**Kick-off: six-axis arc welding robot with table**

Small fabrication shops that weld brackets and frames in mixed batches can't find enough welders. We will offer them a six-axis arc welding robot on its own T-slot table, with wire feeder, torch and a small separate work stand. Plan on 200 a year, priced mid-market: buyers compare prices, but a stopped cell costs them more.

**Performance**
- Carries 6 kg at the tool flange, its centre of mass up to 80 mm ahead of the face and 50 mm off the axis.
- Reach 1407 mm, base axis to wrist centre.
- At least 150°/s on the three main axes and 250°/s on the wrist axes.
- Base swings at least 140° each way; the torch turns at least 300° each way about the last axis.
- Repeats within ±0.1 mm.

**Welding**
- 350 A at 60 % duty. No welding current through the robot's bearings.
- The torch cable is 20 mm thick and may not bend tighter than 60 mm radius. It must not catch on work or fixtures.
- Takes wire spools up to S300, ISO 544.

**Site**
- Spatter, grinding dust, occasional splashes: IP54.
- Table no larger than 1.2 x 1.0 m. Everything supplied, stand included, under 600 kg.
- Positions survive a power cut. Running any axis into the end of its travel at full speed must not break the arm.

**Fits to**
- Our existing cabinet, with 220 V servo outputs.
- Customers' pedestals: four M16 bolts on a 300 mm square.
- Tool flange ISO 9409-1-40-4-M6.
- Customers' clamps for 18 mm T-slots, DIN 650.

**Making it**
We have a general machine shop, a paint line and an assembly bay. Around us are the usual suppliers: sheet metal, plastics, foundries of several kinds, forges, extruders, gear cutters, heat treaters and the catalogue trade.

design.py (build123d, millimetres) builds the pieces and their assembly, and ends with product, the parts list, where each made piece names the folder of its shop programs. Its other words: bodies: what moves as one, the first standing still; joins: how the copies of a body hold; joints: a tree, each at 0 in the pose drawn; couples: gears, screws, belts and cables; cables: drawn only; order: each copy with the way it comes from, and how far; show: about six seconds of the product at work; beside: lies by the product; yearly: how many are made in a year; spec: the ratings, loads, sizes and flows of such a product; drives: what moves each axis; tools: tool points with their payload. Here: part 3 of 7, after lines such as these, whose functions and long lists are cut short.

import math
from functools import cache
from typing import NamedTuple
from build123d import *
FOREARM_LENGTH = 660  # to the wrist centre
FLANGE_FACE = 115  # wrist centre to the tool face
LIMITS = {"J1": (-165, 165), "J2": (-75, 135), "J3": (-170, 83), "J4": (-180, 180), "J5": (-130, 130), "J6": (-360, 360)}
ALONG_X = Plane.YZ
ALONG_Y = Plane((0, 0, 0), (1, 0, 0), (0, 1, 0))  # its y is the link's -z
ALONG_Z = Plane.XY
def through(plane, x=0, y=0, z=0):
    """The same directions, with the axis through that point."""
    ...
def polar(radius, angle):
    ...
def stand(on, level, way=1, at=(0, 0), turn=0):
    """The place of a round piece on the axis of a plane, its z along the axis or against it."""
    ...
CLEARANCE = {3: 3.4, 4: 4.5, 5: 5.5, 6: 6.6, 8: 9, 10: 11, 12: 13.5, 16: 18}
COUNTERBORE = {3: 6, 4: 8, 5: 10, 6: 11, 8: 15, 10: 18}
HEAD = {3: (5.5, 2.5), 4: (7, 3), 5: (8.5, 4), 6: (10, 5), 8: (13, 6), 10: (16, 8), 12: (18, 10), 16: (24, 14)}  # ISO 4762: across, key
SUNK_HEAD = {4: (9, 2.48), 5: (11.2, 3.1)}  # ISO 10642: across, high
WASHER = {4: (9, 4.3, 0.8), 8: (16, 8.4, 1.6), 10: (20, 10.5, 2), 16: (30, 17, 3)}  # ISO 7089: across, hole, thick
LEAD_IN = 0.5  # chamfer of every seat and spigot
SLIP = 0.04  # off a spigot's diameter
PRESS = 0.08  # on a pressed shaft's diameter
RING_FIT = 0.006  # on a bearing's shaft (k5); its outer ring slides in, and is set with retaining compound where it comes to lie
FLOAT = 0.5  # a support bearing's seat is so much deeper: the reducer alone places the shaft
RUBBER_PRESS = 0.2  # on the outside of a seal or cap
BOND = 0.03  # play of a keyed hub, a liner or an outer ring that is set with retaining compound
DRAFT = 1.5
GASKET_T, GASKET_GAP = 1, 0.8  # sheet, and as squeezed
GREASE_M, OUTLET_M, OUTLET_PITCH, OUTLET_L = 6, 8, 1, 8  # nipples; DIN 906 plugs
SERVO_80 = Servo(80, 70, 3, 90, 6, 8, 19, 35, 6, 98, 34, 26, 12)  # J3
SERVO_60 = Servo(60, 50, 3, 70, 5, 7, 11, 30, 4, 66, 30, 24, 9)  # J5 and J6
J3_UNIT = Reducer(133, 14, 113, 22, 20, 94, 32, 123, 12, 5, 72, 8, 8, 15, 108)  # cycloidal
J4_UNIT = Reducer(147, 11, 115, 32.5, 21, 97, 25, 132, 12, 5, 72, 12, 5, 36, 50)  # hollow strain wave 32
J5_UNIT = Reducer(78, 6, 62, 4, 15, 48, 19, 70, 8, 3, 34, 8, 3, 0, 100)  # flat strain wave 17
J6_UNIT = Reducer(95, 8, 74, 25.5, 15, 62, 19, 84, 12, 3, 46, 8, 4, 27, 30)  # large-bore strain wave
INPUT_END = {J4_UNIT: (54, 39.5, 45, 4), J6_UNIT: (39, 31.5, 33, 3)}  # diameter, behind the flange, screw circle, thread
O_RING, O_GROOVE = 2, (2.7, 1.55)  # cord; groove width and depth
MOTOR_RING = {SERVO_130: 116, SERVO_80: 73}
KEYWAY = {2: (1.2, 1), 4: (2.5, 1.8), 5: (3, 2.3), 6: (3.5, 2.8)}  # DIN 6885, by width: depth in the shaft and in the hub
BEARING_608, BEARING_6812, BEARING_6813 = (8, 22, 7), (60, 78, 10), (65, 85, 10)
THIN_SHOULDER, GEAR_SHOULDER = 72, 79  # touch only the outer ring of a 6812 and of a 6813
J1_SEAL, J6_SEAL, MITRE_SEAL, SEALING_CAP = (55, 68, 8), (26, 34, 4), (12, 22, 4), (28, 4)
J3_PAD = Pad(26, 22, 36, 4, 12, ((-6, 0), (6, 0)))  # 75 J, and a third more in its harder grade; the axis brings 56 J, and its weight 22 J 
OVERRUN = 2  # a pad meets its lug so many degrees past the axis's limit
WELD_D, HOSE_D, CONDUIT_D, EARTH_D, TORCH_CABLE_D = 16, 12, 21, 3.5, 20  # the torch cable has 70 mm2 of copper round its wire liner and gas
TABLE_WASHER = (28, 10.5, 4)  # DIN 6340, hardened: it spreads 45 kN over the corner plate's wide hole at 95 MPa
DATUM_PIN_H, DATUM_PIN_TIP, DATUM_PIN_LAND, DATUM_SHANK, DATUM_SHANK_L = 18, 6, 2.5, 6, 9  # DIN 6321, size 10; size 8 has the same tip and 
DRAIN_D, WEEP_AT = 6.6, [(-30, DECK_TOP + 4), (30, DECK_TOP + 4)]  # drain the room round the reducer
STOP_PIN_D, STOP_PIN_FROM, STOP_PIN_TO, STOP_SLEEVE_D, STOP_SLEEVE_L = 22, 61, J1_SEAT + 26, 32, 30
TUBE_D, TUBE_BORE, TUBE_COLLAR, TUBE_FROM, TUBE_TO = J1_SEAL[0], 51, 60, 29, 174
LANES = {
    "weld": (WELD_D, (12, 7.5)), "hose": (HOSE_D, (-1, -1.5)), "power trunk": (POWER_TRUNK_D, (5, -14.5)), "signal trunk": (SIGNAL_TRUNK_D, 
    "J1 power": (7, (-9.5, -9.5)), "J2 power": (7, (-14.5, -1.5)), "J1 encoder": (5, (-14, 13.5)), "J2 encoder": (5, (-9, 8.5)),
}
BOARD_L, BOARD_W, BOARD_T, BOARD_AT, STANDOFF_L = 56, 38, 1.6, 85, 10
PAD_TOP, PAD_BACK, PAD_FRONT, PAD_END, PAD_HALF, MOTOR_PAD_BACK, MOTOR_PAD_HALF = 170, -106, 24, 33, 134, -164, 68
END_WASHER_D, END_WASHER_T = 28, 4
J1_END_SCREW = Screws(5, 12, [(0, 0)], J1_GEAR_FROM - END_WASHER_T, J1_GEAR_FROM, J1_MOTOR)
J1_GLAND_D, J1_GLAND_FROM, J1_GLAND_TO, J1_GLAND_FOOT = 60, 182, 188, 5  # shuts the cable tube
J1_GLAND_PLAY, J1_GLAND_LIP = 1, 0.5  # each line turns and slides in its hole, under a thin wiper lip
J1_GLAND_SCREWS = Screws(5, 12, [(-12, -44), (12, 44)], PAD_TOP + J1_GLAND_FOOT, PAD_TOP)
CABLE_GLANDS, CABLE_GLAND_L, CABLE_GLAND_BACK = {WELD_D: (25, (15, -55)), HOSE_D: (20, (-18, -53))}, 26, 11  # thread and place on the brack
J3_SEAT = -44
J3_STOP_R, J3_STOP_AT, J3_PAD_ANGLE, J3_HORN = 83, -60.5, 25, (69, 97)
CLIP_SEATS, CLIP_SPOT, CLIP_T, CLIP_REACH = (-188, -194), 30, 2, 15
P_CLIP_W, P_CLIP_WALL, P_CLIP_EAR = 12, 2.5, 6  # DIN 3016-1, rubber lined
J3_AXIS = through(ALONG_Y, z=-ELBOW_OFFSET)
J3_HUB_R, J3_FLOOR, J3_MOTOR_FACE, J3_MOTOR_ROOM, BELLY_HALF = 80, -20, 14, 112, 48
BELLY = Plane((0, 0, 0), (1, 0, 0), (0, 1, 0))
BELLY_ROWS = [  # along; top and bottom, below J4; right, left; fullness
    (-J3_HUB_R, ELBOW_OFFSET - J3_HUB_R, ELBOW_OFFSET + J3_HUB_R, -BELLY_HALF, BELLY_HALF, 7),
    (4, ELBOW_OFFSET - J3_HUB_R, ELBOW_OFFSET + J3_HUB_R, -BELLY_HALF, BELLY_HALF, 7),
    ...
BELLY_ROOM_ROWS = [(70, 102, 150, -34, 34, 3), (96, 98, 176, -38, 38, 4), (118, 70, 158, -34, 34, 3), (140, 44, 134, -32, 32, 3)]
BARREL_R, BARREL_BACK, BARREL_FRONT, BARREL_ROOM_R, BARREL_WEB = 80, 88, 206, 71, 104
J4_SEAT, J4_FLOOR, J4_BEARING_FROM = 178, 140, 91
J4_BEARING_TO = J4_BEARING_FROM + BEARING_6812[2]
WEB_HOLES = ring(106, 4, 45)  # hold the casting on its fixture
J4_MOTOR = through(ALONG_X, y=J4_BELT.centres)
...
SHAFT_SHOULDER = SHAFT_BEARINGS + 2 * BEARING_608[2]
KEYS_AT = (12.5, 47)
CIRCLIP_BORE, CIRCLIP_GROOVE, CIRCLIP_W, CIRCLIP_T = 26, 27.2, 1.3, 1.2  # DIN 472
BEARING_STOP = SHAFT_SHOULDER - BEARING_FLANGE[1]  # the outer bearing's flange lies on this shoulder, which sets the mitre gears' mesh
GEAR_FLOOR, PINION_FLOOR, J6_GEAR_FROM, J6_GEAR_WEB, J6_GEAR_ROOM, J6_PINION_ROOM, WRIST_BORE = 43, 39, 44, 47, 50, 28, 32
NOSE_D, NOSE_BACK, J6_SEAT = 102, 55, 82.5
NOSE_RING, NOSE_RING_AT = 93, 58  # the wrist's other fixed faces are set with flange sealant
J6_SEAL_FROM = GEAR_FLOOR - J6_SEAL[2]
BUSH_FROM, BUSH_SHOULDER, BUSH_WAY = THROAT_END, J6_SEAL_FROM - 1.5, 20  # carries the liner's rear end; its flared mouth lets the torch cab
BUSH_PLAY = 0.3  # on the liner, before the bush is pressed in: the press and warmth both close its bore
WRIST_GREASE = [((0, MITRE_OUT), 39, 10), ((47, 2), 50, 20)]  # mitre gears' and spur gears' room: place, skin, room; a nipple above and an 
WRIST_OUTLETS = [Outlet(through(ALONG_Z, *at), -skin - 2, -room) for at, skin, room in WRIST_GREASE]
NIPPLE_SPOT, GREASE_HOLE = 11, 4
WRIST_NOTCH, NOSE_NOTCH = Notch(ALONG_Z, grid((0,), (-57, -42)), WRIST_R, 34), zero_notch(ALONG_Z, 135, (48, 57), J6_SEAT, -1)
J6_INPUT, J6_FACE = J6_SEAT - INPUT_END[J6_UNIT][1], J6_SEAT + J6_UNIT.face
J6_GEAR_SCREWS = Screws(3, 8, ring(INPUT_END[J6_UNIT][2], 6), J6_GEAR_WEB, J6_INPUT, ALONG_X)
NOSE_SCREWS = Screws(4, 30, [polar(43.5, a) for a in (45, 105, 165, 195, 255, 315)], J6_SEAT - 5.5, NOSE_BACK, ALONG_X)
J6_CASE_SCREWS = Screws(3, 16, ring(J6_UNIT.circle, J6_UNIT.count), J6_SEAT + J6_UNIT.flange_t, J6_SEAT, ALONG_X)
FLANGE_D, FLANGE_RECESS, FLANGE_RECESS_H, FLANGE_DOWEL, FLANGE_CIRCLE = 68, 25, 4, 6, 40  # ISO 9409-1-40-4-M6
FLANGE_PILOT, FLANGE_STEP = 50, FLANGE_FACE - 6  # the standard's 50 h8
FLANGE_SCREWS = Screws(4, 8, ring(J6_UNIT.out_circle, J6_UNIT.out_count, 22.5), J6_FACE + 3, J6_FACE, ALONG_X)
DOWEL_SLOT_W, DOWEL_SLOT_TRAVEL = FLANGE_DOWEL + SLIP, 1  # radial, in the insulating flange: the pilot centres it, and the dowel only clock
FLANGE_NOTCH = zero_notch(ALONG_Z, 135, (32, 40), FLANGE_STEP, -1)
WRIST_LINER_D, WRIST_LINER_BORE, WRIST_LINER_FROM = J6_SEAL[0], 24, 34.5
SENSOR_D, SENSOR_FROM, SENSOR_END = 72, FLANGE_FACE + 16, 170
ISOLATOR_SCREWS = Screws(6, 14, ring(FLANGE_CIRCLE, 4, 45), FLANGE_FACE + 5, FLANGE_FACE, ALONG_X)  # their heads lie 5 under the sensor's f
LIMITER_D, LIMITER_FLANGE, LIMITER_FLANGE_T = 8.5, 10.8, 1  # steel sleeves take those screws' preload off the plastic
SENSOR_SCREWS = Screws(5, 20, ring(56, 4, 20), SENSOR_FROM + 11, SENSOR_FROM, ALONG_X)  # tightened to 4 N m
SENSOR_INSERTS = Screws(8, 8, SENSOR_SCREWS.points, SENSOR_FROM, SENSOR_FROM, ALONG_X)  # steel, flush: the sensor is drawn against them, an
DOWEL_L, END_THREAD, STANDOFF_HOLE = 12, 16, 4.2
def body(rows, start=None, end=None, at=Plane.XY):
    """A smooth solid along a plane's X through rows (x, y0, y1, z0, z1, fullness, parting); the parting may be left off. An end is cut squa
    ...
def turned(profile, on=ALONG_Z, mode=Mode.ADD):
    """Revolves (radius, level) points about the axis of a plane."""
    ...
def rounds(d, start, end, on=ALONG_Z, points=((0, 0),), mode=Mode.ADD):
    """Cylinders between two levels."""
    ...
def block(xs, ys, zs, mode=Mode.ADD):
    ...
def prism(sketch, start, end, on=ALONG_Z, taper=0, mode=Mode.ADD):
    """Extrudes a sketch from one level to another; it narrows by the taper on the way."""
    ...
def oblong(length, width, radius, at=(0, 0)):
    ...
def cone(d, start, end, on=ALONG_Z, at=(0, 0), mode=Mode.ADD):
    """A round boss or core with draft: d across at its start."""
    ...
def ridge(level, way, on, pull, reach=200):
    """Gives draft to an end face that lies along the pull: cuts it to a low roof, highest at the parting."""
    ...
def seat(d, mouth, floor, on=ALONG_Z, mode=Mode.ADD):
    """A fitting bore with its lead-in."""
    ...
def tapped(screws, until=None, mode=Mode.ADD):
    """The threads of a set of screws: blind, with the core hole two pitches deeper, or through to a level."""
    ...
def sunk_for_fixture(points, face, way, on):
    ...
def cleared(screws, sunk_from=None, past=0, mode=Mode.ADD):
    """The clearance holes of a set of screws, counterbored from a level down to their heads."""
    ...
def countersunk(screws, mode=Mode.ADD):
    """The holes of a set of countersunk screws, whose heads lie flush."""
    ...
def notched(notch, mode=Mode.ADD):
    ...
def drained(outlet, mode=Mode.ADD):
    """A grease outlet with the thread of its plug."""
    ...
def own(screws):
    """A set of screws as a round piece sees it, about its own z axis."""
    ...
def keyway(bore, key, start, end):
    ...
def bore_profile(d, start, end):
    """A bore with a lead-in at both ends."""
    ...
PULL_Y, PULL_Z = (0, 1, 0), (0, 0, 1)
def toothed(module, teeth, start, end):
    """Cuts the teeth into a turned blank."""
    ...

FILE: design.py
# ---------------------------------------------------------------- Elbow
def j3_block_outline():
    """Its flanks meet the J3 pads squarely, where the draft has drawn them in."""
    inner, outer, face = J3_STOP_R - J3_PAD.radial / 2, J3_STOP_R + J3_PAD.radial / 2, J3_PAD.thick / 2 - BELLY_HALF * math.tan(math.radians(DRAFT))
    flanks = [Rot(0, 0, 90 - limit - side * (OVERRUN + J3_PAD_ANGLE)) * Pos(0, -side * face) for side, limit in zip((-1, 1), LIMITS["J3"])]
    with BuildSketch() as outline:
        Polygon(*[(flanks[k] * Pos(r, 0)).position for k, r in ((0, inner - 5), (0, outer + 1), (1, outer + 1), (1, inner - 5))], align=None)
        Circle(inner + 0.5, mode=Mode.SUBTRACT)
        fillet(outline.vertices(), 3)
    return outline.sketch


@cache
def elbow_skin():
    with BuildPart() as barrel:
        turned([(0, BARREL_BACK - 8), (BARREL_R, BARREL_BACK - 8), (BARREL_R, BARREL_FRONT + 8), (0, BARREL_FRONT + 8)], ALONG_X)
        ridge(BARREL_FRONT + 4.5, 1, ALONG_X, PULL_Y, 90)
        with BuildSketch() as lobe:  # the J4 motor's wall
            Polygon((0, -LOBE_HALF - 5), (LOBE_END, -LOBE_HALF), (LOBE_END, LOBE_HALF), (0, LOBE_HALF + 5), align=None)
            fillet(lobe.vertices().sort_by(Axis.X)[2:], 22)
        with BuildPart():
            prism(lobe.sketch, BARREL_BACK - 8, LOBE_FRONT + 8, ALONG_X)
            ridge(LOBE_FRONT + 6.5, 1, ALONG_X, PULL_Y, 220)
        ridge(BARREL_BACK - 6.5, -1, ALONG_X, PULL_Y, 220)
    with BuildPart() as elbow:
        add(body(BELLY_ROWS, start=(J3_HUB_R, "z"), at=BELLY))
        add(barrel.part)
        for end in (SHELF_HALF, -SHELF_HALF):
            prism(oblong(SHELF_FRONT - SHELF_BACK + 3, SHELF_TOP + 4 - SHELF_UNDER, 5, ((SHELF_BACK + SHELF_FRONT) / 2, -(SHELF_TOP + 4 + SHELF_UNDER) / 2)), 0, end, ALONG_Y, DRAFT)
        prism(j3_block_outline(), 0, J3_STOP_AT - J3_PAD.axial / 2 + 1, J3_AXIS, DRAFT)
    return elbow.part


@cache
def elbow_cores():
    """The barrel's room with the belly's, and the J3 bore; each with its prints."""
    with BuildPart() as barrel:
        front, back = J4_UNIT.body / 2 - 4, THIN_SHOULDER / 2 - 3
        turned([(0, 48), (back, 51), (back, BARREL_WEB), (BARREL_ROOM_R - 5, BARREL_WEB), (BARREL_ROOM_R, BARREL_WEB + 5), (BARREL_ROOM_R, J4_FLOOR + 8), (front, J4_FLOOR + 18),
                (front, J4_SEAT + 4), (BARREL_ROOM_R - 1, J4_SEAT + 4), (BARREL_ROOM_R - 1, 245), (0, 252)], ALONG_X)
        add(body(BELLY_ROOM_ROWS, start=(8, "flat"), end=(8, "flat"), at=BELLY))
    with BuildPart() as hub:
        wide, narrow = J3_UNIT.body / 2 - 4, SERVO_80.pilot / 2 - 4
        turned([(0, -85), (wide - 1.5, -85), (wide, -40), (wide, J3_FLOOR - 4), (narrow, J3_FLOOR - 4), (narrow, J3_MOTOR_FACE + 4), (wide, J3_MOTOR_FACE + 4), (wide, 40), (wide - 1.5, 85), (0, 85)], J3_AXIS)
    return barrel.part, hub.part


def make_elbow():
    with BuildPart() as elbow:
        add(elbow_skin())
        for core in elbow_cores():
            add(core, mode=Mode.SUBTRACT)
        with BuildPart(mode=Mode.SUBTRACT):  # from the right
            rounds(J3_UNIT.flange + 7, J3_SEAT - 8, J3_SEAT, J3_AXIS)
            seat(J3_UNIT.body, J3_SEAT, J3_FLOOR, J3_AXIS)
            tapped(J3_CASE_SCREWS)
            notched(ELBOW_NOTCHES[0])
        with BuildPart(mode=Mode.SUBTRACT):  # from the left
            rounds(J3_MOTOR_ROOM, J3_MOTOR_FACE, BELLY_HALF + 2, J3_AXIS)
            seat(SERVO_80.pilot, J3_MOTOR_FACE, J3_FLOOR, J3_AXIS)  # bored in line with the reducer's seat
            tapped(J3_MOTOR_SCREWS)
        with BuildPart(mode=Mode.SUBTRACT):  # from the front
            rounds(2 * BARREL_R + 4, BARREL_FRONT, BARREL_FRONT + 8, ALONG_X)
            rounds(J4_UNIT.flange + 1, J4_SEAT, BARREL_FRONT, ALONG_X)
            seat(J4_UNIT.body, J4_SEAT, J4_FLOOR, ALONG_X)
            rounds(BEARING_6812[1] + 6, BARREL_WEB + 1, J4_BEARING_TO, ALONG_X)
            seat(BEARING_6812[1] + BOND, J4_BEARING_TO, J4_BEARING_FROM - FLOAT, ALONG_X)
            block((LOBE_FRONT, LOBE_FRONT + 8), (LOBE_FLAT, LOBE_END + 2), (-60, 60))
            tapped(J4_CASE_SCREWS)
            notched(ELBOW_NOTCHES[1])
        with BuildPart(mode=Mode.SUBTRACT):  # from the rear
            rounds(2 * BARREL_R + 4, BARREL_BACK - 8, BARREL_BACK, ALONG_X)
            block((BARREL_BACK - 8, BARREL_BACK), (0, LOBE_END + 2), (-60, 60))
            rounds(THIN_SHOULDER, BARREL_BACK, J4_BEARING_FROM, ALONG_X)
            rounds(LOBE_HOLE, BARREL_BACK, LOBE_FRONT, J4_MOTOR)
            tapped(J4_PLATE_SCREWS, BARREL_BACK)
            tapped(BELT_COVER_SCREWS)
            sunk_for_fixture(WEB_HOLES, BARREL_BACK, 1, ALONG_X)
            rounds(DRAIN_D, BARREL_BACK, BARREL_WEB + 1, ALONG_X, WEB_HOLES)
        with BuildPart(mode=Mode.SUBTRACT):  # from above
            block((SHELF_BACK - 5, SHELF_FRONT + 5), (-BELLY_HALF, BELLY_HALF), (SHELF_TOP, SHELF_TOP + 8))
            tapped(FEEDER_BRACKET_SCREWS)
        drained(J3_OUTLET, Mode.SUBTRACT)
    return elbow.part


def hood(inset):
    """A dome over the barrel and a lower lobe over the motor's pulley."""
    rim = BARREL_BACK + COVER_STOCK
    with BuildPart() as dome:
        cone(2 * (BARREL_R - inset), rim, BELT_COVER_BACK + inset, ALONG_X)
        fillet(dome.edges().filter_by(GeomType.CIRCLE).sort_by(Axis.X)[0], BELT_COVER_EDGE - inset)
    with BuildPart() as lobe:
        prism(oblong(LOBE_END - 2 * inset, 2 * (LOBE_HALF - inset), 22 - inset, (LOBE_END / 2, 0)), rim, BELT_COVER_LOBE + inset, ALONG_X, DRAFT)
        fillet(lobe.faces().sort_by(Axis.X)[0].edges(), 7 - inset)
    return dome.part + lobe.part


@cache
def belt_cover_core():
    with BuildPart() as core:
        add(hood(COVER_WALL))
        for x, y in BELT_COVER_SCREWS.points:  # each screw's boss runs out into the wall
            out = math.degrees(math.atan2(y, x)) if x < BARREL_R else math.copysign(90, y)
            boss = Location((x, y), out) * oblong(28, 12, 5.5, (8, 0))
            prism(boss, BELT_COVER_BACK, BARREL_BACK + COVER_STOCK, ALONG_X, DRAFT, Mode.SUBTRACT)
    return core.part


def make_belt_cover():
    with BuildPart() as cover:
        add(hood(0))
        add(belt_cover_core(), mode=Mode.SUBTRACT)
        block((BARREL_BACK, BARREL_BACK + 5), (-100, 200), (-100, 100), Mode.SUBTRACT)
        cleared(BELT_COVER_SCREWS, BELT_COVER_BACK, mode=Mode.SUBTRACT)
        rounds(BELT_COVER_HOLE, BELT_COVER_BACK, BELT_COVER_BACK + COVER_WALL, ALONG_X, mode=Mode.SUBTRACT)
    return cover.part


def make_large_motor_plate():
    length, width, along, across = PLATE_60
    with BuildPart() as plate:
        with BuildSketch():
            RectangleRounded(length, width, 4)
            Circle(SERVO_60.pilot / 2 + 0.1, mode=Mode.SUBTRACT)
            with Locations(*SERVO_60.points):
                Circle(SERVO_60.m / 2, mode=Mode.SUBTRACT)
            with GridLocations(2 * along, 2 * across, 2, 2):
                SlotCenterToCenter(PLATE_SLOT, CLEARANCE[4], mode=Mode.SUBTRACT)
        extrude(amount=MOTOR_PLATE_T)
    return plate.part

def input_sleeve_profiles():
    """Outside and inside: it carries the J4 pulley and runs in the barrel's rear bearing; its screws are reached through its bore."""
    r, pilot, bore, room = BEARING_6812[0] / 2, INPUT_END[J4_UNIT][0] / 2, SLEEVE_BORE / 2, SLEEVE_ROOM / 2
    journal, head, front = r + RING_FIT / 2, J4_INPUT_SCREWS.head, J4_INPUT + 2
    outside = [(r - 0.02 - LEAD_IN, SLEEVE_END), (r - 0.02, SLEEVE_END + LEAD_IN), (r - 0.02, J4_BEARING_FROM - 2), (journal, J4_BEARING_FROM - 1), (journal, J4_BEARING_TO), (SLEEVE_D / 2, J4_BEARING_TO), (SLEEVE_D / 2, front)]
    inside = [(pilot + LEAD_IN, front), (pilot, front - LEAD_IN), (pilot, J4_INPUT), (bore, J4_INPUT), (bore, head), (room, head), (room, SLEEVE_END + LEAD_IN), (room + LEAD_IN, SLEEVE_END)]
    return outside, inside


def make_input_sleeve():
    with BuildPart() as sleeve:
        turned(sum(input_sleeve_profiles(), []))
        cleared(own(J4_INPUT_SCREWS), mode=Mode.SUBTRACT)
    return sleeve.part


def output_sleeve_profiles():
    r, pilot, recess, front = COLLAR_D / 2, (COLLAR_PILOT - SLIP) / 2, J4_UNIT.output / 2, COLLAR_BACK + PILOT_H
    outside = [(pilot - LEAD_IN, front), (pilot, front - LEAD_IN), (pilot, COLLAR_BACK), (r - LEAD_IN, COLLAR_BACK), (r, COLLAR_BACK - LEAD_IN), (r, J4_FACE - PILOT_H)]
    bore, lip = (LINER_D + LINER_PLAY) / 2, LINER_BORE / 2
    return outside, [(recess + LEAD_IN, J4_FACE - PILOT_H), (recess, J4_FACE - PILOT_H + LEAD_IN), (recess, J4_FACE), (bore + LEAD_IN, J4_FACE), (bore, J4_FACE + LEAD_IN),
                     (bore, LINER_TO), (lip, LINER_TO), (lip, LINER_TO + LINER_LIP), (LINER_MOUTH / 2, front)]


def make_output_sleeve():
    with BuildPart() as sleeve:
        turned(sum(output_sleeve_profiles(), []))
        cleared(own(J4_OUTPUT_SCREWS), COLLAR_BACK, mode=Mode.SUBTRACT)
        tapped(own(COLLAR_SCREWS), J4_FACE - PILOT_H, Mode.SUBTRACT)
    return sleeve.part


def forearm_liner_profiles():
    """Outside from the front, and inside from the rear."""
    r, bore = LINER_D / 2, LINER_BORE / 2
    return [(r - LEAD_IN, LINER_TO), (r, LINER_TO - LEAD_IN), (r, LINER_FROM)], [(bore + LEAD_IN, LINER_FROM), (bore, LINER_FROM + LEAD_IN), (bore, LINER_TO)]


def make_forearm_liner():
    """Bonded into the J4 output against its shoulder, it keeps the cables off the spinning input."""
    with BuildPart() as liner:
        turned(sum(forearm_liner_profiles(), []))
    return liner.part


def make_feeder_bracket():
    front, side = SHELF_FRONT - 2, JUNCTION_AT[1] + JUNCTION[1] / 2
    with BuildPart() as bracket:
        with BuildSketch(ALONG_Z.offset(SHELF_TOP)) as outline:
            Polygon((front, side), (FEEDER_BRACKET_BACK, side), (FEEDER_BRACKET_BACK, -SHELF_HALF), *OUTRIGGER, align=None)
            fillet(outline.vertices(), 6)
        extrude(amount=FEEDER_BRACKET_T)
        cleared(FEEDER_BRACKET_SCREWS, mode=Mode.SUBTRACT)
        cleared(INSULATOR_SCREWS, mode=Mode.SUBTRACT)
        for screws in (JUNCTION_SCREWS, LOOP_CLAMP_SCREWS, *FEEDER_EARTH_SCREWS):
            tapped(screws, SHELF_TOP, Mode.SUBTRACT)
    return bracket.part


def make_insulator():
    """Keeps the welding current off the arm: the feeder's screws and the bracket's end in blind holes, far apart."""
    with BuildPart() as plate:
        prism(oblong(*FEEDER_FOOT, 4, (FEEDER_AT, 0)), FEEDER_DECK, FEEDER_DECK + INSULATOR_T)
        tapped(FEEDER_SCREWS, mode=Mode.SUBTRACT)
        tapped(INSULATOR_SCREWS, mode=Mode.SUBTRACT)
    return plate.part


# ---------------------------------------------------------------- Forearm
def side_outline(back, half, nose, corner):
    """Square at the elbow's end, round about J5."""
    with BuildSketch() as outline:
        with BuildLine():
            Polyline((FOREARM_LENGTH + nose - half, half), (back, half), (back, -half), (FOREARM_LENGTH + nose - half, -half))
            ThreePointArc((FOREARM_LENGTH + nose - half, -half), (FOREARM_LENGTH + nose, 0), (FOREARM_LENGTH + nose - half, half))
        make_face()
        fillet(outline.vertices().sort_by(Axis.X)[:2], corner)
    return outline.sketch


@cache
def forearm_skin():
    with BuildPart() as collar:
        rounds(COLLAR_D, COLLAR_BACK - 6, COLLAR_FRONT + 6, ALONG_X)
        ridge(COLLAR_BACK - 4, -1, ALONG_X, PULL_Z, 80)
        ridge(COLLAR_FRONT + 3.5, 1, ALONG_X, PULL_Z, 80)
    with BuildSketch() as fork:
        steps = [(FORK_ROOT, FORK_NARROW), (FORK_STEP - 20, FORK_NARROW), (FORK_STEP, FORK_HALF), (FOREARM_LENGTH + 100, FORK_HALF)]
        Polygon(*[(x, -y) for x, y in steps], *steps[::-1], align=None)
        fillet(fork.vertices().sort_by(Axis.X)[:6], FORK_R)
    with BuildPart() as forearm:
        add(body(FOREARM_ROWS, start=(8, "flat"), end=(FOREARM_NOSE, "y")))
        ridge(FOREARM_ROWS[0][0] + 0.2, -1, ALONG_X, PULL_Z, 100)
        add(collar.part)
        with BuildPart(mode=Mode.SUBTRACT):
            wide = offset(fork.sketch, 60 * math.tan(math.radians(DRAFT)), mode=Mode.PRIVATE)
            prism(wide, 60, 0, taper=DRAFT)
            prism(wide, -60, 0, taper=DRAFT)
    return forearm.part


@cache
def forearm_core():
    """The motors' room and a belt pocket on each side, with prints at the sides and the rear."""
    back, front, half_w, half_h = MOTOR_ROOM
    with BuildSketch() as pocket:
        add(side_outline(SIDE_POCKET_BACK, SIDE_POCKET_R, SIDE_POCKET_R, 8))
        with Locations(*COVER_BOSSES):
            Circle(COVER_BOSS_R, mode=Mode.SUBTRACT)
    with BuildPart() as core:
        with BuildSketch(Plane.XZ):
            Polygon((back, -half_h), (front, -half_h), (front, ROOM_ROOF), (ROOM_ROOF_FROM, ROOM_ROOF), (back, half_h), align=None)
        extrude(amount=half_w, both=True)
        fillet(core.edges(), 6)
        turned([(0, 178), (FOREARM_BORE / 2, 180), (FOREARM_BORE / 2, back + 2), (0, back + 2)], ALONG_X)
        for motor, side in ((J5_MOTOR, -1), (J6_MOTOR, 1)):
            for window, way in ((MOTOR_WINDOW, side), (PLUG_WINDOW, side), (ENCODER_WINDOW, -side)):
                prism(oblong(*window), 0, way * SIDE_FLOOR, motor)
        for side in (-1, 1):
            with BuildPart():
                prism(pocket.sketch, side * SIDE_FLOOR, side * (FOREARM_SIDE + 1), ALONG_Y)
                rounds(2 * SIDE_POCKET_R + 8, side * SIDE_FLOOR, side * (J5_SEAT_BOSS - 5), J5_AXIS, mode=Mode.SUBTRACT)
            with BuildPart():  # the print
                prism(side_outline(SIDE_POCKET_BACK - 4, SIDE_POCKET_R + 1, SIDE_POCKET_R + 1, 8), side * (FOREARM_SIDE + 0.5), side * 118, ALONG_Y)
                ridge(side * 116, side, through(ALONG_Y, x=480), PULL_Z, 260)
                ridge(SIDE_POCKET_BACK - 3, -1, ALONG_X, PULL_Z, 130)
    return core.part


def make_forearm():
    with BuildPart() as forearm:
        add(forearm_skin())
        add(forearm_core(), mode=Mode.SUBTRACT)
        for side, cover, motor, screws in ((-1, COVER_SCREWS[0], J5_MOTOR, J5_PLATE_SCREWS), (1, COVER_SCREWS[1], J6_MOTOR, J6_PLATE_SCREWS)):
            with BuildPart(mode=Mode.SUBTRACT):  # from each side
                block((200, 730), (side * FOREARM_SIDE, side * 95), (-60, 60))
                prism(oblong(*PLATE_POCKET), side * PLATE_SEAT, side * (SIDE_FLOOR + 2), motor)
                tapped(screws)
                tapped(cover)
                if side < 0:
                    rounds(J5_UNIT.flange + 1, J5_SEAT, -J5_SEAT_BOSS, J5_AXIS)
                    seat(J5_UNIT.body, J5_SEAT, -FORK_HALF + 1, J5_AXIS)
                    tapped(J5_CASE_SCREWS, -FORK_HALF + 1)
                else:
                    rounds(BEARING_6812[1] + 3, FOREARM_SIDE, J5_SEAT_BOSS - 6, J5_AXIS)
                    seat(BEARING_6812[1] + BOND, J5_SEAT_BOSS - 6, J5_BEARING_FROM - FLOAT, J5_AXIS)
                    rounds(THIN_SHOULDER, J5_BEARING_FROM, FORK_HALF - 1, J5_AXIS)
                    prism(oblong(*LUG_SEAT, LUG_SEAT_AT), PLATE_SEAT, SIDE_FLOOR + 2, ALONG_Y)
                    tapped(FOREARM_EARTH_SCREW)
        with BuildPart(mode=Mode.SUBTRACT):  # from the rear
            rounds(COLLAR_D + 4, COLLAR_BACK - 6, COLLAR_BACK, ALONG_X)
            seat(COLLAR_PILOT, COLLAR_BACK, COLLAR_BACK + PILOT_H + 1, ALONG_X)
            cleared(COLLAR_SCREWS, past=0)
        with BuildPart(mode=Mode.SUBTRACT):  # lands for the collar's screws, and the torch cable's way out
            for side in (-1, 1):
                block((COLLAR_FRONT, COLLAR_FRONT + 6), (-60, 60), (side * COLLAR_LAND, side * 80))
            rounds(DUCT_D, MOTOR_ROOM[1] - 8, FORK_ROOT + 2, DUCT_AXIS)
        for notch in FOREARM_NOTCHES:
            notched(notch, Mode.SUBTRACT)
    return forearm.part


def make_cable_guide():
    with BuildPart() as guide:
        with BuildLine(Plane.XZ):
            mouth = Line((LEAD_BUSH_FROM, 0), (LEAD_BUSH_TO, 0))
            rise = JernArc(mouth @ 1, mouth % 1, DUCT_R, DUCT_BEND)
            crest = JernArc(rise @ 1, rise % 1, DUCT_R, -DUCT_BEND)
            Line(crest @ 1, (DUCT_END, DUCT_RISE))
        with BuildSketch(ALONG_X.offset(LEAD_BUSH_FROM)):
            Circle((DUCT_D - DUCT_PLAY) / 2)
            Circle(DUCT_BORE / 2, mode=Mode.SUBTRACT)
        sweep()
        for axis, end, way in ((ALONG_X, LEAD_BUSH_FROM, 1), (DUCT_AXIS, DUCT_END, -1)):
            turned([(0, end), (DUCT_BORE / 2 + LEAD_IN, end), (DUCT_BORE / 2 - LEAD_IN, end + way * 6), (0, end + way * 6)], axis, Mode.SUBTRACT)
    return guide.part


def cover_hollow():
    with BuildSketch() as hollow:
        add(side_outline(COVER_BACK + COVER_RIM + 6, COVER_HALF - COVER_RIM, SIDE_POCKET_R - 1, 8))
        with Locations(*COVER_BOSSES):
            Circle(COVER_BOSS_R, mode=Mode.SUBTRACT)
        offset(amount=-4)
        offset(amount=4)
    return hollow.sketch


@cache
def cover_skin():
    """Its own z points away from the forearm; both sides take the same cover."""
    with BuildPart() as cover:
        prism(side_outline(COVER_BACK, COVER_HALF, COVER_NOSE, 14), -COVER_STOCK, COVER_H, taper=3)
        fillet(cover.faces().sort_by(Axis.Z)[-1].edges(), 4)
    return cover.part


@cache
def cover_core():
    with BuildPart() as core:
        prism(cover_hollow(), -COVER_STOCK, COVER_H - COVER_WALL, taper=3)
        fillet(core.faces().sort_by(Axis.Z)[-1].edges(), 2)
    return core.part


SIDE_COVER_SCREWS = own(COVER_SCREWS[1])._replace(head=COVER_SCREW_SEAT, face=0)


def make_side_cover():
    with BuildPart() as cover:
        add(cover_skin())
        add(cover_core(), mode=Mode.SUBTRACT)
        block((200, 730), (-60, 60), (-5, 0), Mode.SUBTRACT)
        cleared(SIDE_COVER_SCREWS, COVER_H, mode=Mode.SUBTRACT)
    return cover.part


def make_cover_gasket():
    with BuildPart() as gasket:
        with BuildSketch():
            add(side_outline(COVER_BACK, COVER_HALF, COVER_NOSE, 14))
            add(cover_hollow(), mode=Mode.SUBTRACT)
            with Locations(*COVER_POINTS):
                Circle(CLEARANCE[4] / 2, mode=Mode.SUBTRACT)
        extrude(amount=GASKET_T)
    return gasket.part


# ---------------------------------------------------------------- Wrist
@cache
def wrist_casting():
    with BuildPart() as wrist:
        add(body(WRIST_ROWS, start=(WRIST_R, "y")))
        ridge(WRIST_FRONT + 3.5, 1, ALONG_X, PULL_Z, 70)
        with BuildPart(mode=Mode.SUBTRACT):
            lean = 56 * math.tan(math.radians(DRAFT))
            throat = oblong(100 + 2 * lean, THROAT_LEFT - THROAT_RIGHT + 2 * lean, 10, (THROAT_END - 50, (THROAT_LEFT + THROAT_RIGHT) / 2))
            prism(throat, 56, 0, taper=DRAFT)
            prism(throat, -56, 0, taper=DRAFT)
    return wrist.part


def make_wrist_body():
    with BuildPart() as wrist:
        add(wrist_casting())
        with BuildPart(mode=Mode.SUBTRACT):  # from the right
            block((-50, 70), (-60, -WRIST_SIDE), (-60, 60))
            seat(J5_UNIT.output, -WRIST_SIDE, J5_FACE, ALONG_Y)
            cleared(J5_OUTPUT_SCREWS)
        with BuildPart(mode=Mode.SUBTRACT):  # from the left
            block((-50, 70), (WRIST_SIDE, 60), (-60, 60))
            seat(TRUNNION_CUP, WRIST_SIDE, THROAT_LEFT - 2, ALONG_Y)
            rounds(TRUNNION_CUP - 2, THROAT_RIGHT + 2, J5_OUTPUT_SCREWS.head, ALONG_Y)
            tapped(TRUNNION_SCREWS)
        with BuildPart(mode=Mode.SUBTRACT):  # from the front: the gear chamber
            block((WRIST_FRONT, 70), (-60, 60), (-60, 60))
            seat(WRIST_RECESS, WRIST_FRONT, NOSE_BACK, ALONG_X)
            rounds(J6_GEAR_ROOM, NOSE_BACK, GEAR_FLOOR, ALONG_X)
            rounds(J6_PINION_ROOM, NOSE_BACK, PINION_FLOOR, SIDE_SHAFT)
            seat(J6_SEAL[1], GEAR_FLOOR, BUSH_SHOULDER, ALONG_X)
            rounds(WRIST_BORE, GEAR_FLOOR, BUSH_WAY, ALONG_X)
            seat(CIRCLIP_BORE, PINION_FLOOR, BEARING_STOP, SIDE_SHAFT)
            seat(BEARING_608[1] + BOND, BEARING_STOP, SHAFT_COLLAR - 1, SIDE_SHAFT)
            rounds(CIRCLIP_GROOVE, SHAFT_SHOULDER, SHAFT_SHOULDER + CIRCLIP_W, SIDE_SHAFT)
            tapped(NOSE_SCREWS)
        with BuildPart(mode=Mode.SUBTRACT):  # from above and below
            for (at, skin, room), outlet in zip(WRIST_GREASE, WRIST_OUTLETS):
                rounds(NIPPLE_SPOT, skin, skin + 6, points=[at])
                rounds(GREASE_M, skin, room, points=[at])
                drained(outlet)
            notched(WRIST_NOTCH)
    return wrist.part


def trunnion_profiles():
    """A cup that holds the cross shaft, and is the journal of the J5 support bearing."""
    cup, journal, rim, shoulder = (TRUNNION_CUP - SLIP) / 2, (BEARING_6812[0] + RING_FIT) / 2, J5_BEARING_FROM + BEARING_6812[2], MITRE_OUT + SHAFT_SHOULDER
    outside = [(cup - LEAD_IN, THROAT_LEFT), (cup, THROAT_LEFT + LEAD_IN), (cup, WRIST_SIDE), (journal - LEAD_IN, WRIST_SIDE), (journal, WRIST_SIDE + LEAD_IN), (journal, rim), (TRUNNION_RIM / 2, rim), (TRUNNION_RIM / 2, TRUNNION_END)]
    bore, room, mouth = (BEARING_608[1] + BOND) / 2, SEALING_CAP[0] / 2, MITRE_SEAL_BACK - MITRE_SEAL[2] - LEAD_IN
    return outside, [(TRUNNION_HOLE / 2, TRUNNION_END), (TRUNNION_HOLE / 2, shoulder), (bore, shoulder), (bore, mouth + LEAD_IN), (bore + LEAD_IN, mouth),
                     (room, mouth), (room, THROAT_LEFT + LEAD_IN), (room + LEAD_IN, THROAT_LEFT)]


def make_trunnion():
    with BuildPart() as trunnion:
        turned(sum(trunnion_profiles(), []))
        cleared(own(TRUNNION_SCREWS), TRUNNION_END, mode=Mode.SUBTRACT)
        rounds(BEARING_608[1] + 1, 0, TRUNNION_CUP, through(ALONG_X, z=MITRE_OUT), mode=Mode.SUBTRACT)  # the second mitre gear comes in here
        rounds(GREASE_HOLE, -TRUNNION_CUP, TRUNNION_CUP, through(ALONG_Y, z=MITRE_OUT), mode=Mode.SUBTRACT)
    return trunnion.part


def mitre_shaft_profile():
    r, journal, collar = (BEARING_608[0] - BOND) / 2, (BEARING_608[0] + RING_FIT) / 2, SHAFT_COLLAR_D / 2
    return [(r - 0.3, SHAFT_TO), (r, SHAFT_TO - 0.3), (r, SHAFT_SHOULDER + 0.5), (journal, SHAFT_SHOULDER), (journal, SHAFT_BEARINGS), (collar, SHAFT_BEARINGS),
            (collar, SHAFT_COLLAR + 0.8), (collar - 0.4, SHAFT_COLLAR), (r, SHAFT_COLLAR), (r, SHAFT_FROM + 0.3), (r - 0.3, SHAFT_FROM)]


def key_outline(width, length, along):
    with BuildSketch() as outline:
        with Locations((0, along)):
            SlotOverall(length, width, rotation=90)
    return outline.sketch


def make_mitre_shaft():
    with BuildPart() as shaft:
        turned([(0, SHAFT_TO), *mitre_shaft_profile(), (0, SHAFT_FROM)])
        for along in KEYS_AT:
            prism(key_outline(2, KEY_L, along), BEARING_608[0] / 2 - KEYWAY[2][0], SHAFT_COLLAR_D / 2, ALONG_X, mode=Mode.SUBTRACT)
    return shaft.part


def j6_pinion_profile():
    tip, hub = J6_MODULE * (J6_PINION_TEETH / 2 + 1), SHAFT_COLLAR_D / 2 + 0.2
    return [(hub, SHAFT_SHOULDER), (hub, J6_GEAR_FROM), (tip, J6_GEAR_FROM), (tip, SHAFT_TO)]


def make_j6_pinion():
    with BuildPart() as pinion:
        turned(j6_pinion_profile() + bore_profile(BEARING_608[0], SHAFT_TO, SHAFT_SHOULDER))
        keyway(BEARING_608[0], 2, SHAFT_SHOULDER, SHAFT_TO)
        toothed(J6_MODULE, J6_PINION_TEETH, J6_GEAR_FROM, SHAFT_TO)
    return pinion.part


def j6_gear_profiles():
    tip, pilot, bore = J6_MODULE * (J6_GEAR_TEETH / 2 + 1), INPUT_END[J6_UNIT][0] / 2, J6_UNIT.bore / 2
    return [(tip, J6_GEAR_FROM), (tip, SHAFT_TO)], [(pilot + 0.3, SHAFT_TO), (pilot, SHAFT_TO - 0.3), (pilot, J6_INPUT), (bore, J6_INPUT), (bore, J6_GEAR_WEB), (pilot + 0.1, J6_GEAR_WEB), (pilot + 0.1, J6_GEAR_FROM)]


def make_j6_gear():
    with BuildPart() as gear:
        turned(sum(j6_gear_profiles(), []))
        cleared(own(J6_GEAR_SCREWS), mode=Mode.SUBTRACT)
        toothed(J6_MODULE, J6_GEAR_TEETH, J6_GEAR_FROM, SHAFT_TO)
    return gear.part


def nose_profiles():
    r, spigot = NOSE_D / 2, (WRIST_RECESS - SLIP) / 2
    outside = [(spigot - LEAD_IN, NOSE_BACK), (spigot, NOSE_BACK + LEAD_IN), (spigot, WRIST_FRONT + 0.2), (r, WRIST_FRONT + 0.2), (r, J6_SEAT - 8), (r - 1.5, J6_SEAT)]
    return outside, bore_profile(J6_UNIT.body, J6_SEAT, NOSE_BACK)


def make_wrist_nose():
    with BuildPart() as nose:
        turned(sum(nose_profiles(), []))
        add(sleeve(WRIST_RECESS, WRIST_RECESS - 2 * O_GROOVE[1], NOSE_RING_AT - O_GROOVE[0] / 2, NOSE_RING_AT + O_GROOVE[0] / 2), mode=Mode.SUBTRACT)
        notched(NOSE_NOTCH, Mode.SUBTRACT)
        cleared(own(NOSE_SCREWS), J6_SEAT, mode=Mode.SUBTRACT)
        tapped(own(J6_CASE_SCREWS), mode=Mode.SUBTRACT)
    return nose.part


def flange_profiles():
    """The pilot and recess of ISO 9409-1-40-4-M6, with a passage for the torch cable."""
    r, step, pilot, recess, back = FLANGE_D / 2, (FLANGE_PILOT - SLIP / 2) / 2, J6_UNIT.output / 2, FLANGE_RECESS / 2, J6_FACE - PILOT_H
    floor, bore = FLANGE_FACE - FLANGE_RECESS_H, (WRIST_LINER_D + BOND) / 2
    outside = [(step - LEAD_IN, FLANGE_FACE), (step, FLANGE_FACE - LEAD_IN), (step, FLANGE_STEP), (r - LEAD_IN, FLANGE_STEP), (r, FLANGE_STEP - LEAD_IN), (r, back)]
    inside = [(pilot + LEAD_IN, back), (pilot, back + LEAD_IN), (pilot, J6_FACE), (bore, J6_FACE), (bore, floor), (recess, floor), (recess, FLANGE_FACE - LEAD_IN), (recess + LEAD_IN, FLANGE_FACE)]
    return outside, inside


FLANGE_DOWEL_AT, SENSOR_DOWEL_AT, DOWEL_IN = [polar(FLANGE_CIRCLE / 2, 90)], [polar(FLANGE_CIRCLE / 2, 270)], 7


def make_tool_flange():
    with BuildPart() as flange:
        turned(sum(flange_profiles(), []))
        cleared(own(FLANGE_SCREWS), FLANGE_FACE, mode=Mode.SUBTRACT)
        tapped(own(ISOLATOR_SCREWS), J6_FACE, Mode.SUBTRACT)
        rounds(FLANGE_DOWEL, J6_FACE, FLANGE_FACE, points=FLANGE_DOWEL_AT, mode=Mode.SUBTRACT)
        notched(FLANGE_NOTCH, Mode.SUBTRACT)
    return flange.part


def isolator_profiles():
    """Its bore passes the torch cable and centres the sensor."""
    r, back, pilot, bore = SENSOR_D / 2, FLANGE_STEP + 2, FLANGE_PILOT / 2, FLANGE_RECESS / 2
    outside = [(r - 1, SENSOR_FROM), (r, SENSOR_FROM - 1), (r, back)]
    inside = [(pilot + LEAD_IN, back), (pilot, back + LEAD_IN), (pilot, FLANGE_FACE), (bore, FLANGE_FACE), (bore, SENSOR_FROM - LEAD_IN), (bore + LEAD_IN, SENSOR_FROM)]
    return outside, inside


def make_insulating_flange():
    """Keeps the welding current off the wrist: no screw or dowel reaches from the tool flange to the sensor."""
    with BuildPart() as disc:
        turned(sum(isolator_profiles(), []))
        rounds(COUNTERBORE[ISOLATOR_SCREWS.m], ISOLATOR_SCREWS.head - LIMITER_FLANGE_T, SENSOR_FROM, points=ISOLATOR_SCREWS.points, mode=Mode.SUBTRACT)
        rounds(LIMITER_D, FLANGE_FACE, SENSOR_FROM, points=ISOLATOR_SCREWS.points, mode=Mode.SUBTRACT)
        tapped(own(SENSOR_INSERTS), mode=Mode.SUBTRACT)
        with BuildSketch(ALONG_Z.offset(FLANGE_FACE)):
            with Locations(*FLANGE_DOWEL_AT):
                SlotCenterToCenter(DOWEL_SLOT_TRAVEL, DOWEL_SLOT_W, rotation=90)
        extrude(amount=DOWEL_IN + 1, mode=Mode.SUBTRACT)
        rounds(FLANGE_DOWEL, SENSOR_FROM - DOWEL_IN - 1, SENSOR_FROM, points=SENSOR_DOWEL_AT, mode=Mode.SUBTRACT)
    return disc.part


def wrist_liner_profile():
    r = WRIST_LINER_D / 2
    return [(r - 0.5, WRIST_LINER_FROM), (r, WRIST_LINER_FROM + 1.5), (r, FLANGE_FACE - FLANGE_RECESS_H)]


def make_wrist_liner():
    """Bonded into the tool flange and carried by the wrist's bush, it keeps the torch cable off the spinning input; the J6 seal runs on it."""
    with BuildPart() as tube:
        turned(wrist_liner_profile() + [(WRIST_LINER_BORE / 2, FLANGE_FACE - FLANGE_RECESS_H), (WRIST_LINER_BORE / 2, WRIST_LINER_FROM)])
    return tube.part


def wrist_bush_profiles():
    """Outside from the mouth, and inside from the collar; the throat is narrower than the liner's bore, whose edge it hides."""
    r, collar, journal, throat, step = (WRIST_BORE + PRESS) / 2, J6_SEAL[1] / 2 - 0.25, (WRIST_LINER_D + BUSH_PLAY) / 2, WRIST_LINER_BORE / 2 - 0.2, WRIST_LINER_FROM - 0.5
    outside = [(r - LEAD_IN, BUSH_FROM), (r, BUSH_FROM + LEAD_IN), (r, BUSH_SHOULDER), (collar, BUSH_SHOULDER), (collar, J6_SEAL_FROM)]
    inside = [(journal + LEAD_IN, J6_SEAL_FROM), (journal, J6_SEAL_FROM - LEAD_IN), (journal, step), (throat, step), (throat + 0.3, step - 1), (throat + 2.5, BUSH_FROM)]
    return outside, inside


def make_wrist_bush():
    with BuildPart() as bush:
        turned(sum(wrist_bush_profiles(), []))
    return bush.part


# ---------------------------------------------------------------- Bought: screws, bearings, seals
def hexagon(across, start, end, on=ALONG_Z, mode=Mode.ADD):
    with BuildSketch() as outline:
        RegularPolygon(across / 2, 6, major_radius=False)
    prism(outline.sketch, start, end, on, mode=mode)


@cache
def cap_screw(m, length):  # ISO 4762
    head, key = HEAD[m]
    with BuildPart() as screw:
        turned([(0, -length), (0.39 * m, -length), (m / 2, 0.12 * m - length), (m / 2, 0), (head / 2, 0), (head / 2, 0.9 * m), (head / 2 - 0.1 * m, m), (0, m)])
        hexagon(key, 0.45 * m, m, mode=Mode.SUBTRACT)
    return screw.part


def screwed(screws, frame):
    return [place * cap_screw(screws.m, screws.length) for place in screws.places(frame)]


@cache
def sunk_screw(m, length):  # ISO 10642
    across, high = SUNK_HEAD[m]
    with BuildPart() as screw:
        turned([(0, -length), (0.4 * m, -length), (m / 2, 0.1 * m - length), (m / 2, -high), (across / 2, 0), (0, 0)])
        hexagon(0.6 * m + 0.1 * (m < 5), -0.45 * m, 0, mode=Mode.SUBTRACT)
    return screw.part


def make_set_screw(m, length=5):  # ISO 4026
    with BuildPart() as screw:
        turned([(0, -length), (0.39 * m, -length), (m / 2, 0.12 * m - length), (m / 2, 0), (0, 0)])
        hexagon(m / 2, -2, 0, mode=Mode.SUBTRACT)
    return screw.part


def sleeve(outside, inside, start, end):
    with BuildPart() as tube:
        turned([(inside / 2, start), (outside / 2, start), (outside / 2, end), (inside / 2, end)])
    return tube.part


@cache
def make_washer(m):
    across, hole, thick = WASHER[m]
    return sleeve(across, hole, 0, thick)


def washered(screws, frame):
    return [frame * stand(screws.on, screws.under_washer, -screws.way, p) * make_washer(screws.m) for p in screws.points]


def make_table_washer():  # DIN 6340
    across, hole, thick = TABLE_WASHER
    return sleeve(across, hole, 0, thick)


def make_end_washer():  # GB/T 891
    with BuildPart() as washer:
        rounds(END_WASHER_D, J1_END_SCREW.head, J1_END_SCREW.face)
        countersunk(own(J1_END_SCREW), Mode.SUBTRACT)
    return washer.part


def make_slot_nut():  # DIN 508, M16 in a slot of 18
    with BuildPart() as nut:
        block((-14, 14), (-14, 14), (-10, 0))
        block((-14, 14), (-8.85, 8.85), (0, 10))
        Hole(8)
    return nut.part

def make_locating_pin(d, height, land=0):  # DIN 6321 B; relieved to two lands, C, it bears only along its x
    r, shank = d / 2 - 0.005, DATUM_SHANK / 2 + 0.006
    with BuildPart() as pin:
        turned([(0, -DATUM_SHANK_L), (shank - LEAD_IN, -DATUM_SHANK_L), (shank, LEAD_IN - DATUM_SHANK_L), (shank, 0), (r, 0), (r, height - DATUM_PIN_TIP), (r - 1.6, height), (0, height)])
        if land:
            with BuildSketch() as flats:
                Circle(d)
                Polygon(*[(side * x, side * y) for side in (-1, 1) for x, y in ((r, land / 2), (0, 0.8 * r), (-r, land / 2))], align=None, mode=Mode.SUBTRACT)
            prism(flats.sketch, 0, height, mode=Mode.SUBTRACT)
    return pin.part


def make_standoff():
    return sleeve(STANDOFF_HOLE, 3, 0, STANDOFF_L)


@cache
def make_dowel(d, length):
    with BuildPart() as pin:
        rounds(d, 0, length)
        chamfer(pin.edges().filter_by(GeomType.CIRCLE), 0.4)
    return pin.part


@cache
def make_key():
    with BuildPart() as key:
        prism(key_outline(2, KEY_L, 0), BEARING_608[0] / 2 - KEYWAY[2][0], BEARING_608[0] / 2 - KEYWAY[2][0] + 2, ALONG_X)
    return key.part


def race(sizes):
    return sizes[0] + 0.32 * (sizes[1] - sizes[0])


@cache
def make_inner_ring(sizes):
    return sleeve(race(sizes), sizes[0], 0, sizes[2])


@cache
def make_outer_ring(sizes, flange=None):
    """With its balls and shields."""
    r, lip, gap, width = sizes[1] / 2, sizes[1] / 2 - 0.14 * (sizes[1] - sizes[0]), race(sizes) / 2 + 0.05, sizes[2]
    with BuildPart() as outer:
        turned([(gap, 0.3), (lip, 0.3), (lip, 0), (r, 0), (r, width), (lip, width), (lip, width - 0.3), (gap, width - 0.3)])
        if flange:
            add(sleeve(flange[0], sizes[1], width - flange[1], width))
    return outer.part


def make_shaft_seal(sizes):
    """Its back lies on z = 0, and its lip looks to +z."""
    bore, r, width = sizes[0] / 2, (sizes[1] + RUBBER_PRESS) / 2, sizes[2]
    wall = width / 4
    with BuildPart() as seal:
        turned([(bore + wall / 2, 0), (r, 0), (r, width), (r - wall, width), (r - wall, wall), (bore + 1.5 * wall, wall), (bore + 1.5 * wall, 3.5 * wall), (bore + wall / 2, 3.5 * wall), (bore - 0.2, 2.75 * wall)])
    return seal.part


def make_sealing_cap():
    """A steel cup in 0.5 of rubber, drawn as one."""
    across, high = SEALING_CAP
    with BuildPart() as cap:
        rounds(across + RUBBER_PRESS, 0, high)
        rounds(across - 4, 1.5, high, mode=Mode.SUBTRACT)
    return cap.part


@cache
def make_sensor_insert():
    return sleeve(SENSOR_INSERTS.m, SENSOR_SCREWS.m, -SENSOR_INSERTS.length, 0)


def make_circlip():  # DIN 472
    with BuildPart() as clip:
        add(sleeve(CIRCLIP_GROOVE, CIRCLIP_GROOVE - 5.6, 0, CIRCLIP_T))
        block((0, CIRCLIP_GROOVE), (-2.5, 2.5), (0, CIRCLIP_T), Mode.SUBTRACT)
    return clip.part


@cache
def make_o_ring(bore):
    with BuildPart() as seal:
        Torus((bore + O_RING) / 2, O_RING / 2)
    return seal.part


def o_groove(bore, face):
    middle, (width, depth) = (bore + O_RING) / 2, O_GROOVE
    turned([(middle - width / 2, face), (middle + width / 2, face), (middle + width / 2, face - depth), (middle - width / 2, face - depth)], mode=Mode.SUBTRACT)


@cache
def make_grease_nipple():  # DIN 71412 A, M6
    with BuildPart() as nipple:
        turned([(0, -5.5), (3, -5.5), (3, 3), (2, 4), (2, 6), (3.25, 7.5), (2, 10), (0, 10)])
        hexagon(7, 0, 3)
    return nipple.part


@cache
def make_drain_plug():  # DIN 906
    with BuildPart() as plug:
        rounds(OUTLET_M, -OUTLET_L, 0)
        hexagon(4, -4, 0, mode=Mode.SUBTRACT)
    return plug.part


def make_stop_sleeve():
    return sleeve(STOP_SLEEVE_D, STOP_PIN_D - RUBBER_PRESS / 2, 0, STOP_SLEEVE_L)


@cache
def make_stop_pad(pad):
    """Its steel plate, drawn in one with it, lies on z = 0."""
    with BuildPart() as stop:
        prism(oblong(pad.radial, pad.axial, 2), 0, pad.thick)
        cleared(pad.screws(), pad.thick, mode=Mode.SUBTRACT)
    return stop.part


def make_grommet(hole, bore, wall):
    """The wall lies between z = 0 and z = -wall. Each line through J4 turns and slides in its thin lip; split along them, it is drawn shut."""
    r, rim, lip = hole / 2, hole / 2 + 3, GROMMET_LIP
    with BuildPart() as grommet:
        turned([(0, lip), (rim - 1, lip), (rim, 0), (r, 0), (r, -wall), (bore / 2, -wall), (bore / 2, lip / 2), (0, lip / 2)])
        for d, at in [(TORCH_CABLE_D, (0, 0)), *((d, polar(LINER_LANE_R, -angle)) for d, angle in FOREARM_LANES.values())]:
            rounds(d + 0.1, 0, lip, points=[at], mode=Mode.SUBTRACT)
    return grommet.part


@cache
def make_edge_grommet():
    """Pushed into a tube's mouth at z = 0."""
    r = (TUBE_BORE + RUBBER_PRESS) / 2
    with BuildPart() as grommet:
        turned([(r - 1, -8), (r, -8), (r, 0), (TUBE_D / 2, 0), (TUBE_D / 2, GROMMET_LIP), (r + 1, GROMMET_LIP), (r - 1, 0)])
    return grommet.part


@cache
def make_lug(lug):
    with BuildPart() as terminal:
        rounds(lug.palm, 0, lug.thick)
        block((0, 0.6 * lug.end), (-0.4 * lug.tube, 0.4 * lug.tube), (0, lug.thick))
        rounds(lug.tube, 0.5 * lug.end, lug.end, through(ALONG_X, z=lug.tube / 2 + 0.1))
        Hole(lug.m / 2 + 0.2)
    return terminal.part


@cache
def make_lock_washer(lug):
    r, t = lug.washer_d / 2, lug.washer_t
    with BuildPart() as washer:
        Cylinder(r, t, align=(Align.CENTER, Align.CENTER, Align.MIN))
        Cylinder(r - t, 3 * t, mode=Mode.SUBTRACT)
        with Locations(Location((r, 0, t / 2), (30, 0, 0))):  # the slanting split
            Box(r, 0.12 * t + 0.1, 4 * t, mode=Mode.SUBTRACT)
    return washer.part


@cache
def make_hose_clip():
    with BuildPart() as clip:
        block((-6, CLIP_REACH - 6), (-6, 6), (0, CLIP_T))
        block((CLIP_REACH - 8, CLIP_REACH - 6), (-6, 6), (0, CLIP_REACH - 2))
        eye = through(ALONG_Y, CLIP_REACH, 0, CLIP_REACH - 2)
        rounds(HOSE_D + 4.6, -6, 6, eye)
        rounds(HOSE_D + 0.4, -6, 6, eye, mode=Mode.SUBTRACT)
        rounds(CLEARANCE[5], 0, CLIP_T, mode=Mode.SUBTRACT)
    return clip.part


# The J1 gland and the loop clamp are split along their lines; each is drawn shut, as one piece
def make_j1_gland():
    with BuildPart() as gland:
        prism(oblong(40, 104, 12), PAD_TOP, PAD_TOP + J1_GLAND_FOOT)
        rounds(J1_GLAND_D, PAD_TOP, J1_GLAND_TO)
        rounds(TUBE_D + 1, PAD_TOP, J1_GLAND_FROM, mode=Mode.SUBTRACT)
        for d, lane in LANES.values():
            rounds(d + J1_GLAND_PLAY, J1_GLAND_FROM, J1_GLAND_TO - J1_GLAND_LIP, points=[lane], mode=Mode.SUBTRACT)
            rounds(d + 0.1, J1_GLAND_FROM, J1_GLAND_TO, points=[lane], mode=Mode.SUBTRACT)
        cleared(J1_GLAND_SCREWS, mode=Mode.SUBTRACT)
    return gland.part


def make_cable_gland(d):
    m = CABLE_GLANDS[d][0]
    with BuildPart() as gland:
        rounds(m, -CABLE_GLAND_BACK, CABLE_GLAND_L)
        fillet(gland.edges().sort_by(Axis.Z)[-1], 3)
        for start, end in ((0, 5), (10, CABLE_GLAND_L - 5)):  # body and cap nut
            hexagon(m + 4, start, end)
        Hole(d / 2)
    return gland.part


def p_clip_eye(d):
    """The middle of its line, from its screw."""
    return d / 2 + P_CLIP_WALL + P_CLIP_EAR, 0, d / 2 + P_CLIP_WALL


@cache
def make_p_clip(d):  # DIN 3016-1
    eye = through(ALONG_Y, *p_clip_eye(d))
    with BuildPart() as clip:
        rounds(P_CLIP_W, 0, CLIP_T)
        block((0, eye.origin.X), (-P_CLIP_W / 2, P_CLIP_W / 2), (0, CLIP_T))
        rounds(d + 2 * P_CLIP_WALL - 0.2, -P_CLIP_W / 2, P_CLIP_W / 2, eye)
        rounds(d - RUBBER_PRESS, -P_CLIP_W / 2, P_CLIP_W / 2, eye, mode=Mode.SUBTRACT)
        rounds(CLEARANCE[5], 0, CLIP_T, mode=Mode.SUBTRACT)
    return clip.part


def make_loop_clamp():
    length, width, high = LOOP_CLAMP
    with BuildPart() as clamp:
        prism(oblong(length, width, 5, (LOOP_X, LOOP_Y)), FEEDER_DECK, FEEDER_DECK + high)
        for d, z in LOOP_LINES.items():
            rounds(ARM_SOCKET_NECK if d == CONDUIT_D else d, LOOP_Y - width, LOOP_Y + width, through(ALONG_Y, x=LOOP_X, z=z), mode=Mode.SUBTRACT)
            block((LOOP_X, LOOP_X + length), (LOOP_Y - width, LOOP_Y + width), (z - LOOP_SLIT / 2, z + LOOP_SLIT / 2), Mode.SUBTRACT)
        cleared(LOOP_CLAMP_SCREWS, mode=Mode.SUBTRACT)
    return clamp.part


def make_limiter():
    """Its flange's top is z = 0."""
    bore, body, flange, end = CLEARANCE[ISOLATOR_SCREWS.m] / 2, (LIMITER_D - SLIP) / 2, LIMITER_FLANGE / 2, FLANGE_FACE - ISOLATOR_SCREWS.head
    with BuildPart() as limiter:
        turned([(bore, 0), (flange, 0), (flange, -LIMITER_FLANGE_T), (body, -LIMITER_FLANGE_T), (body, end), (bore, end)])
    return limiter.part


def make_lead_bush():
    with BuildPart() as bush:
        add(sleeve(LEAD_BUSH_D, LEAD_BUSH_BORE, LEAD_BUSH_FROM, LEAD_BUSH_TO))
        for d, angle in FOREARM_LANES.values():
            rounds(d, LEAD_BUSH_FROM, LEAD_BUSH_TO, points=[polar(BUSH_LANE_R, angle)], mode=Mode.SUBTRACT)
    return bush.part


# ---------------------------------------------------------------- Bought: motors, reducers, belts, mitre gears
def servo_section(servo, side, relieved=True):
    with BuildSketch() as square:
        Rectangle(side, side)
        chamfer(square.vertices(), 0.1 * side)
        if relieved:  # room for the screws and their driver
            for x, y in servo.points:
                with Locations(Location((x, y), math.degrees(math.atan2(y, x))) * Pos(15, 0)):
                    SlotCenterToCenter(30, HEAD[servo.m][0] + 2, mode=Mode.SUBTRACT)
    return square.sketch


def outlet(servo, at):
    """A keyed socket with its plug: round and angled on the larger motors, flat on the small ones."""
    x, _, z = at
    if servo.socket > 10:
        rounds(0.8 * servo.socket, x - servo.socket - 1, x, through(ALONG_X, z=z))
        rounds(0.9 * servo.socket, -0.5 * servo.socket, 1.5 * servo.socket, through(ALONG_Y, x, 0, z))
    else:
        block((x - servo.socket - 1, x), (-6, 6), (z - 4, z + 4))
        block((x - servo.socket + 2, x), (-9, 9), (z - 6, z + 6))


def servo_key(servo, tip, length):
    top = servo.shaft / 2 + servo.key - KEYWAY[servo.key][0]
    prism(key_outline(servo.key - 0.02, length, tip - 1.5 - length / 2), 0, top, ALONG_X)


@cache
def make_stator(servo):
    with BuildPart() as stator:
        prism(servo_section(servo, servo.frame, False), -servo.flange, 0)
        rounds(servo.pilot - SLIP, 0, servo.pilot_h)
        prism(servo_section(servo, servo.frame), -servo.stator_l, -servo.flange)
        if servo.frame > 100:  # cooling grooves
            with Locations(*[Rot(0, 0, turn) * Pos(servo.frame / 2, y, -servo.stator_l / 2 - 4) for turn in (90, 180, 270) for y in (-27, -9, 9, 27)]):
                Box(6, 7, servo.stator_l - 36, mode=Mode.SUBTRACT)
        outlet(servo, servo.outlets[0])
        rounds(0.55 * servo.frame + 1, -servo.flange - 4, 6 - servo.stator_l, mode=Mode.SUBTRACT)
        Hole(servo.shaft / 2 + 0.05)
        rounds(CLEARANCE[servo.m], -servo.flange, 0, points=servo.points, mode=Mode.SUBTRACT)
        if servo in MOTOR_RING:
            o_groove(MOTOR_RING[servo], 0)
    return stator.part


@cache
def make_rotor(servo):
    with BuildPart() as rotor:
        rounds(servo.shaft, 8 - servo.length, servo.shaft_l)
        chamfer(rotor.edges().filter_by(GeomType.CIRCLE), 0.4)
        rounds(0.55 * servo.frame, -servo.flange - 5, 7 - servo.stator_l)  # magnets
        rounds(0.6 * servo.frame, -servo.stator_l - 6, -servo.stator_l - 10)  # brake disc
        rounds(0.45 * servo.frame, 10 - servo.length, 12 - servo.length)  # code disc
        servo_key(servo, servo.shaft_l, 0.55 * servo.shaft_l)
        if servo in MOTOR_RING:
            rounds(5, servo.shaft_l - END_THREAD, servo.shaft_l, mode=Mode.SUBTRACT)
    return rotor.part


@cache
def make_brake(servo):
    with BuildPart() as brake:
        prism(servo_section(servo, servo.frame - 1), -servo.stator_l - servo.brake_l, -servo.stator_l)
        rounds(0.6 * servo.frame + 2, -servo.stator_l - 5.7, -servo.stator_l - 10.3, mode=Mode.SUBTRACT)
        rounds(servo.shaft + 1, -servo.length, 0, mode=Mode.SUBTRACT)
    return brake.part
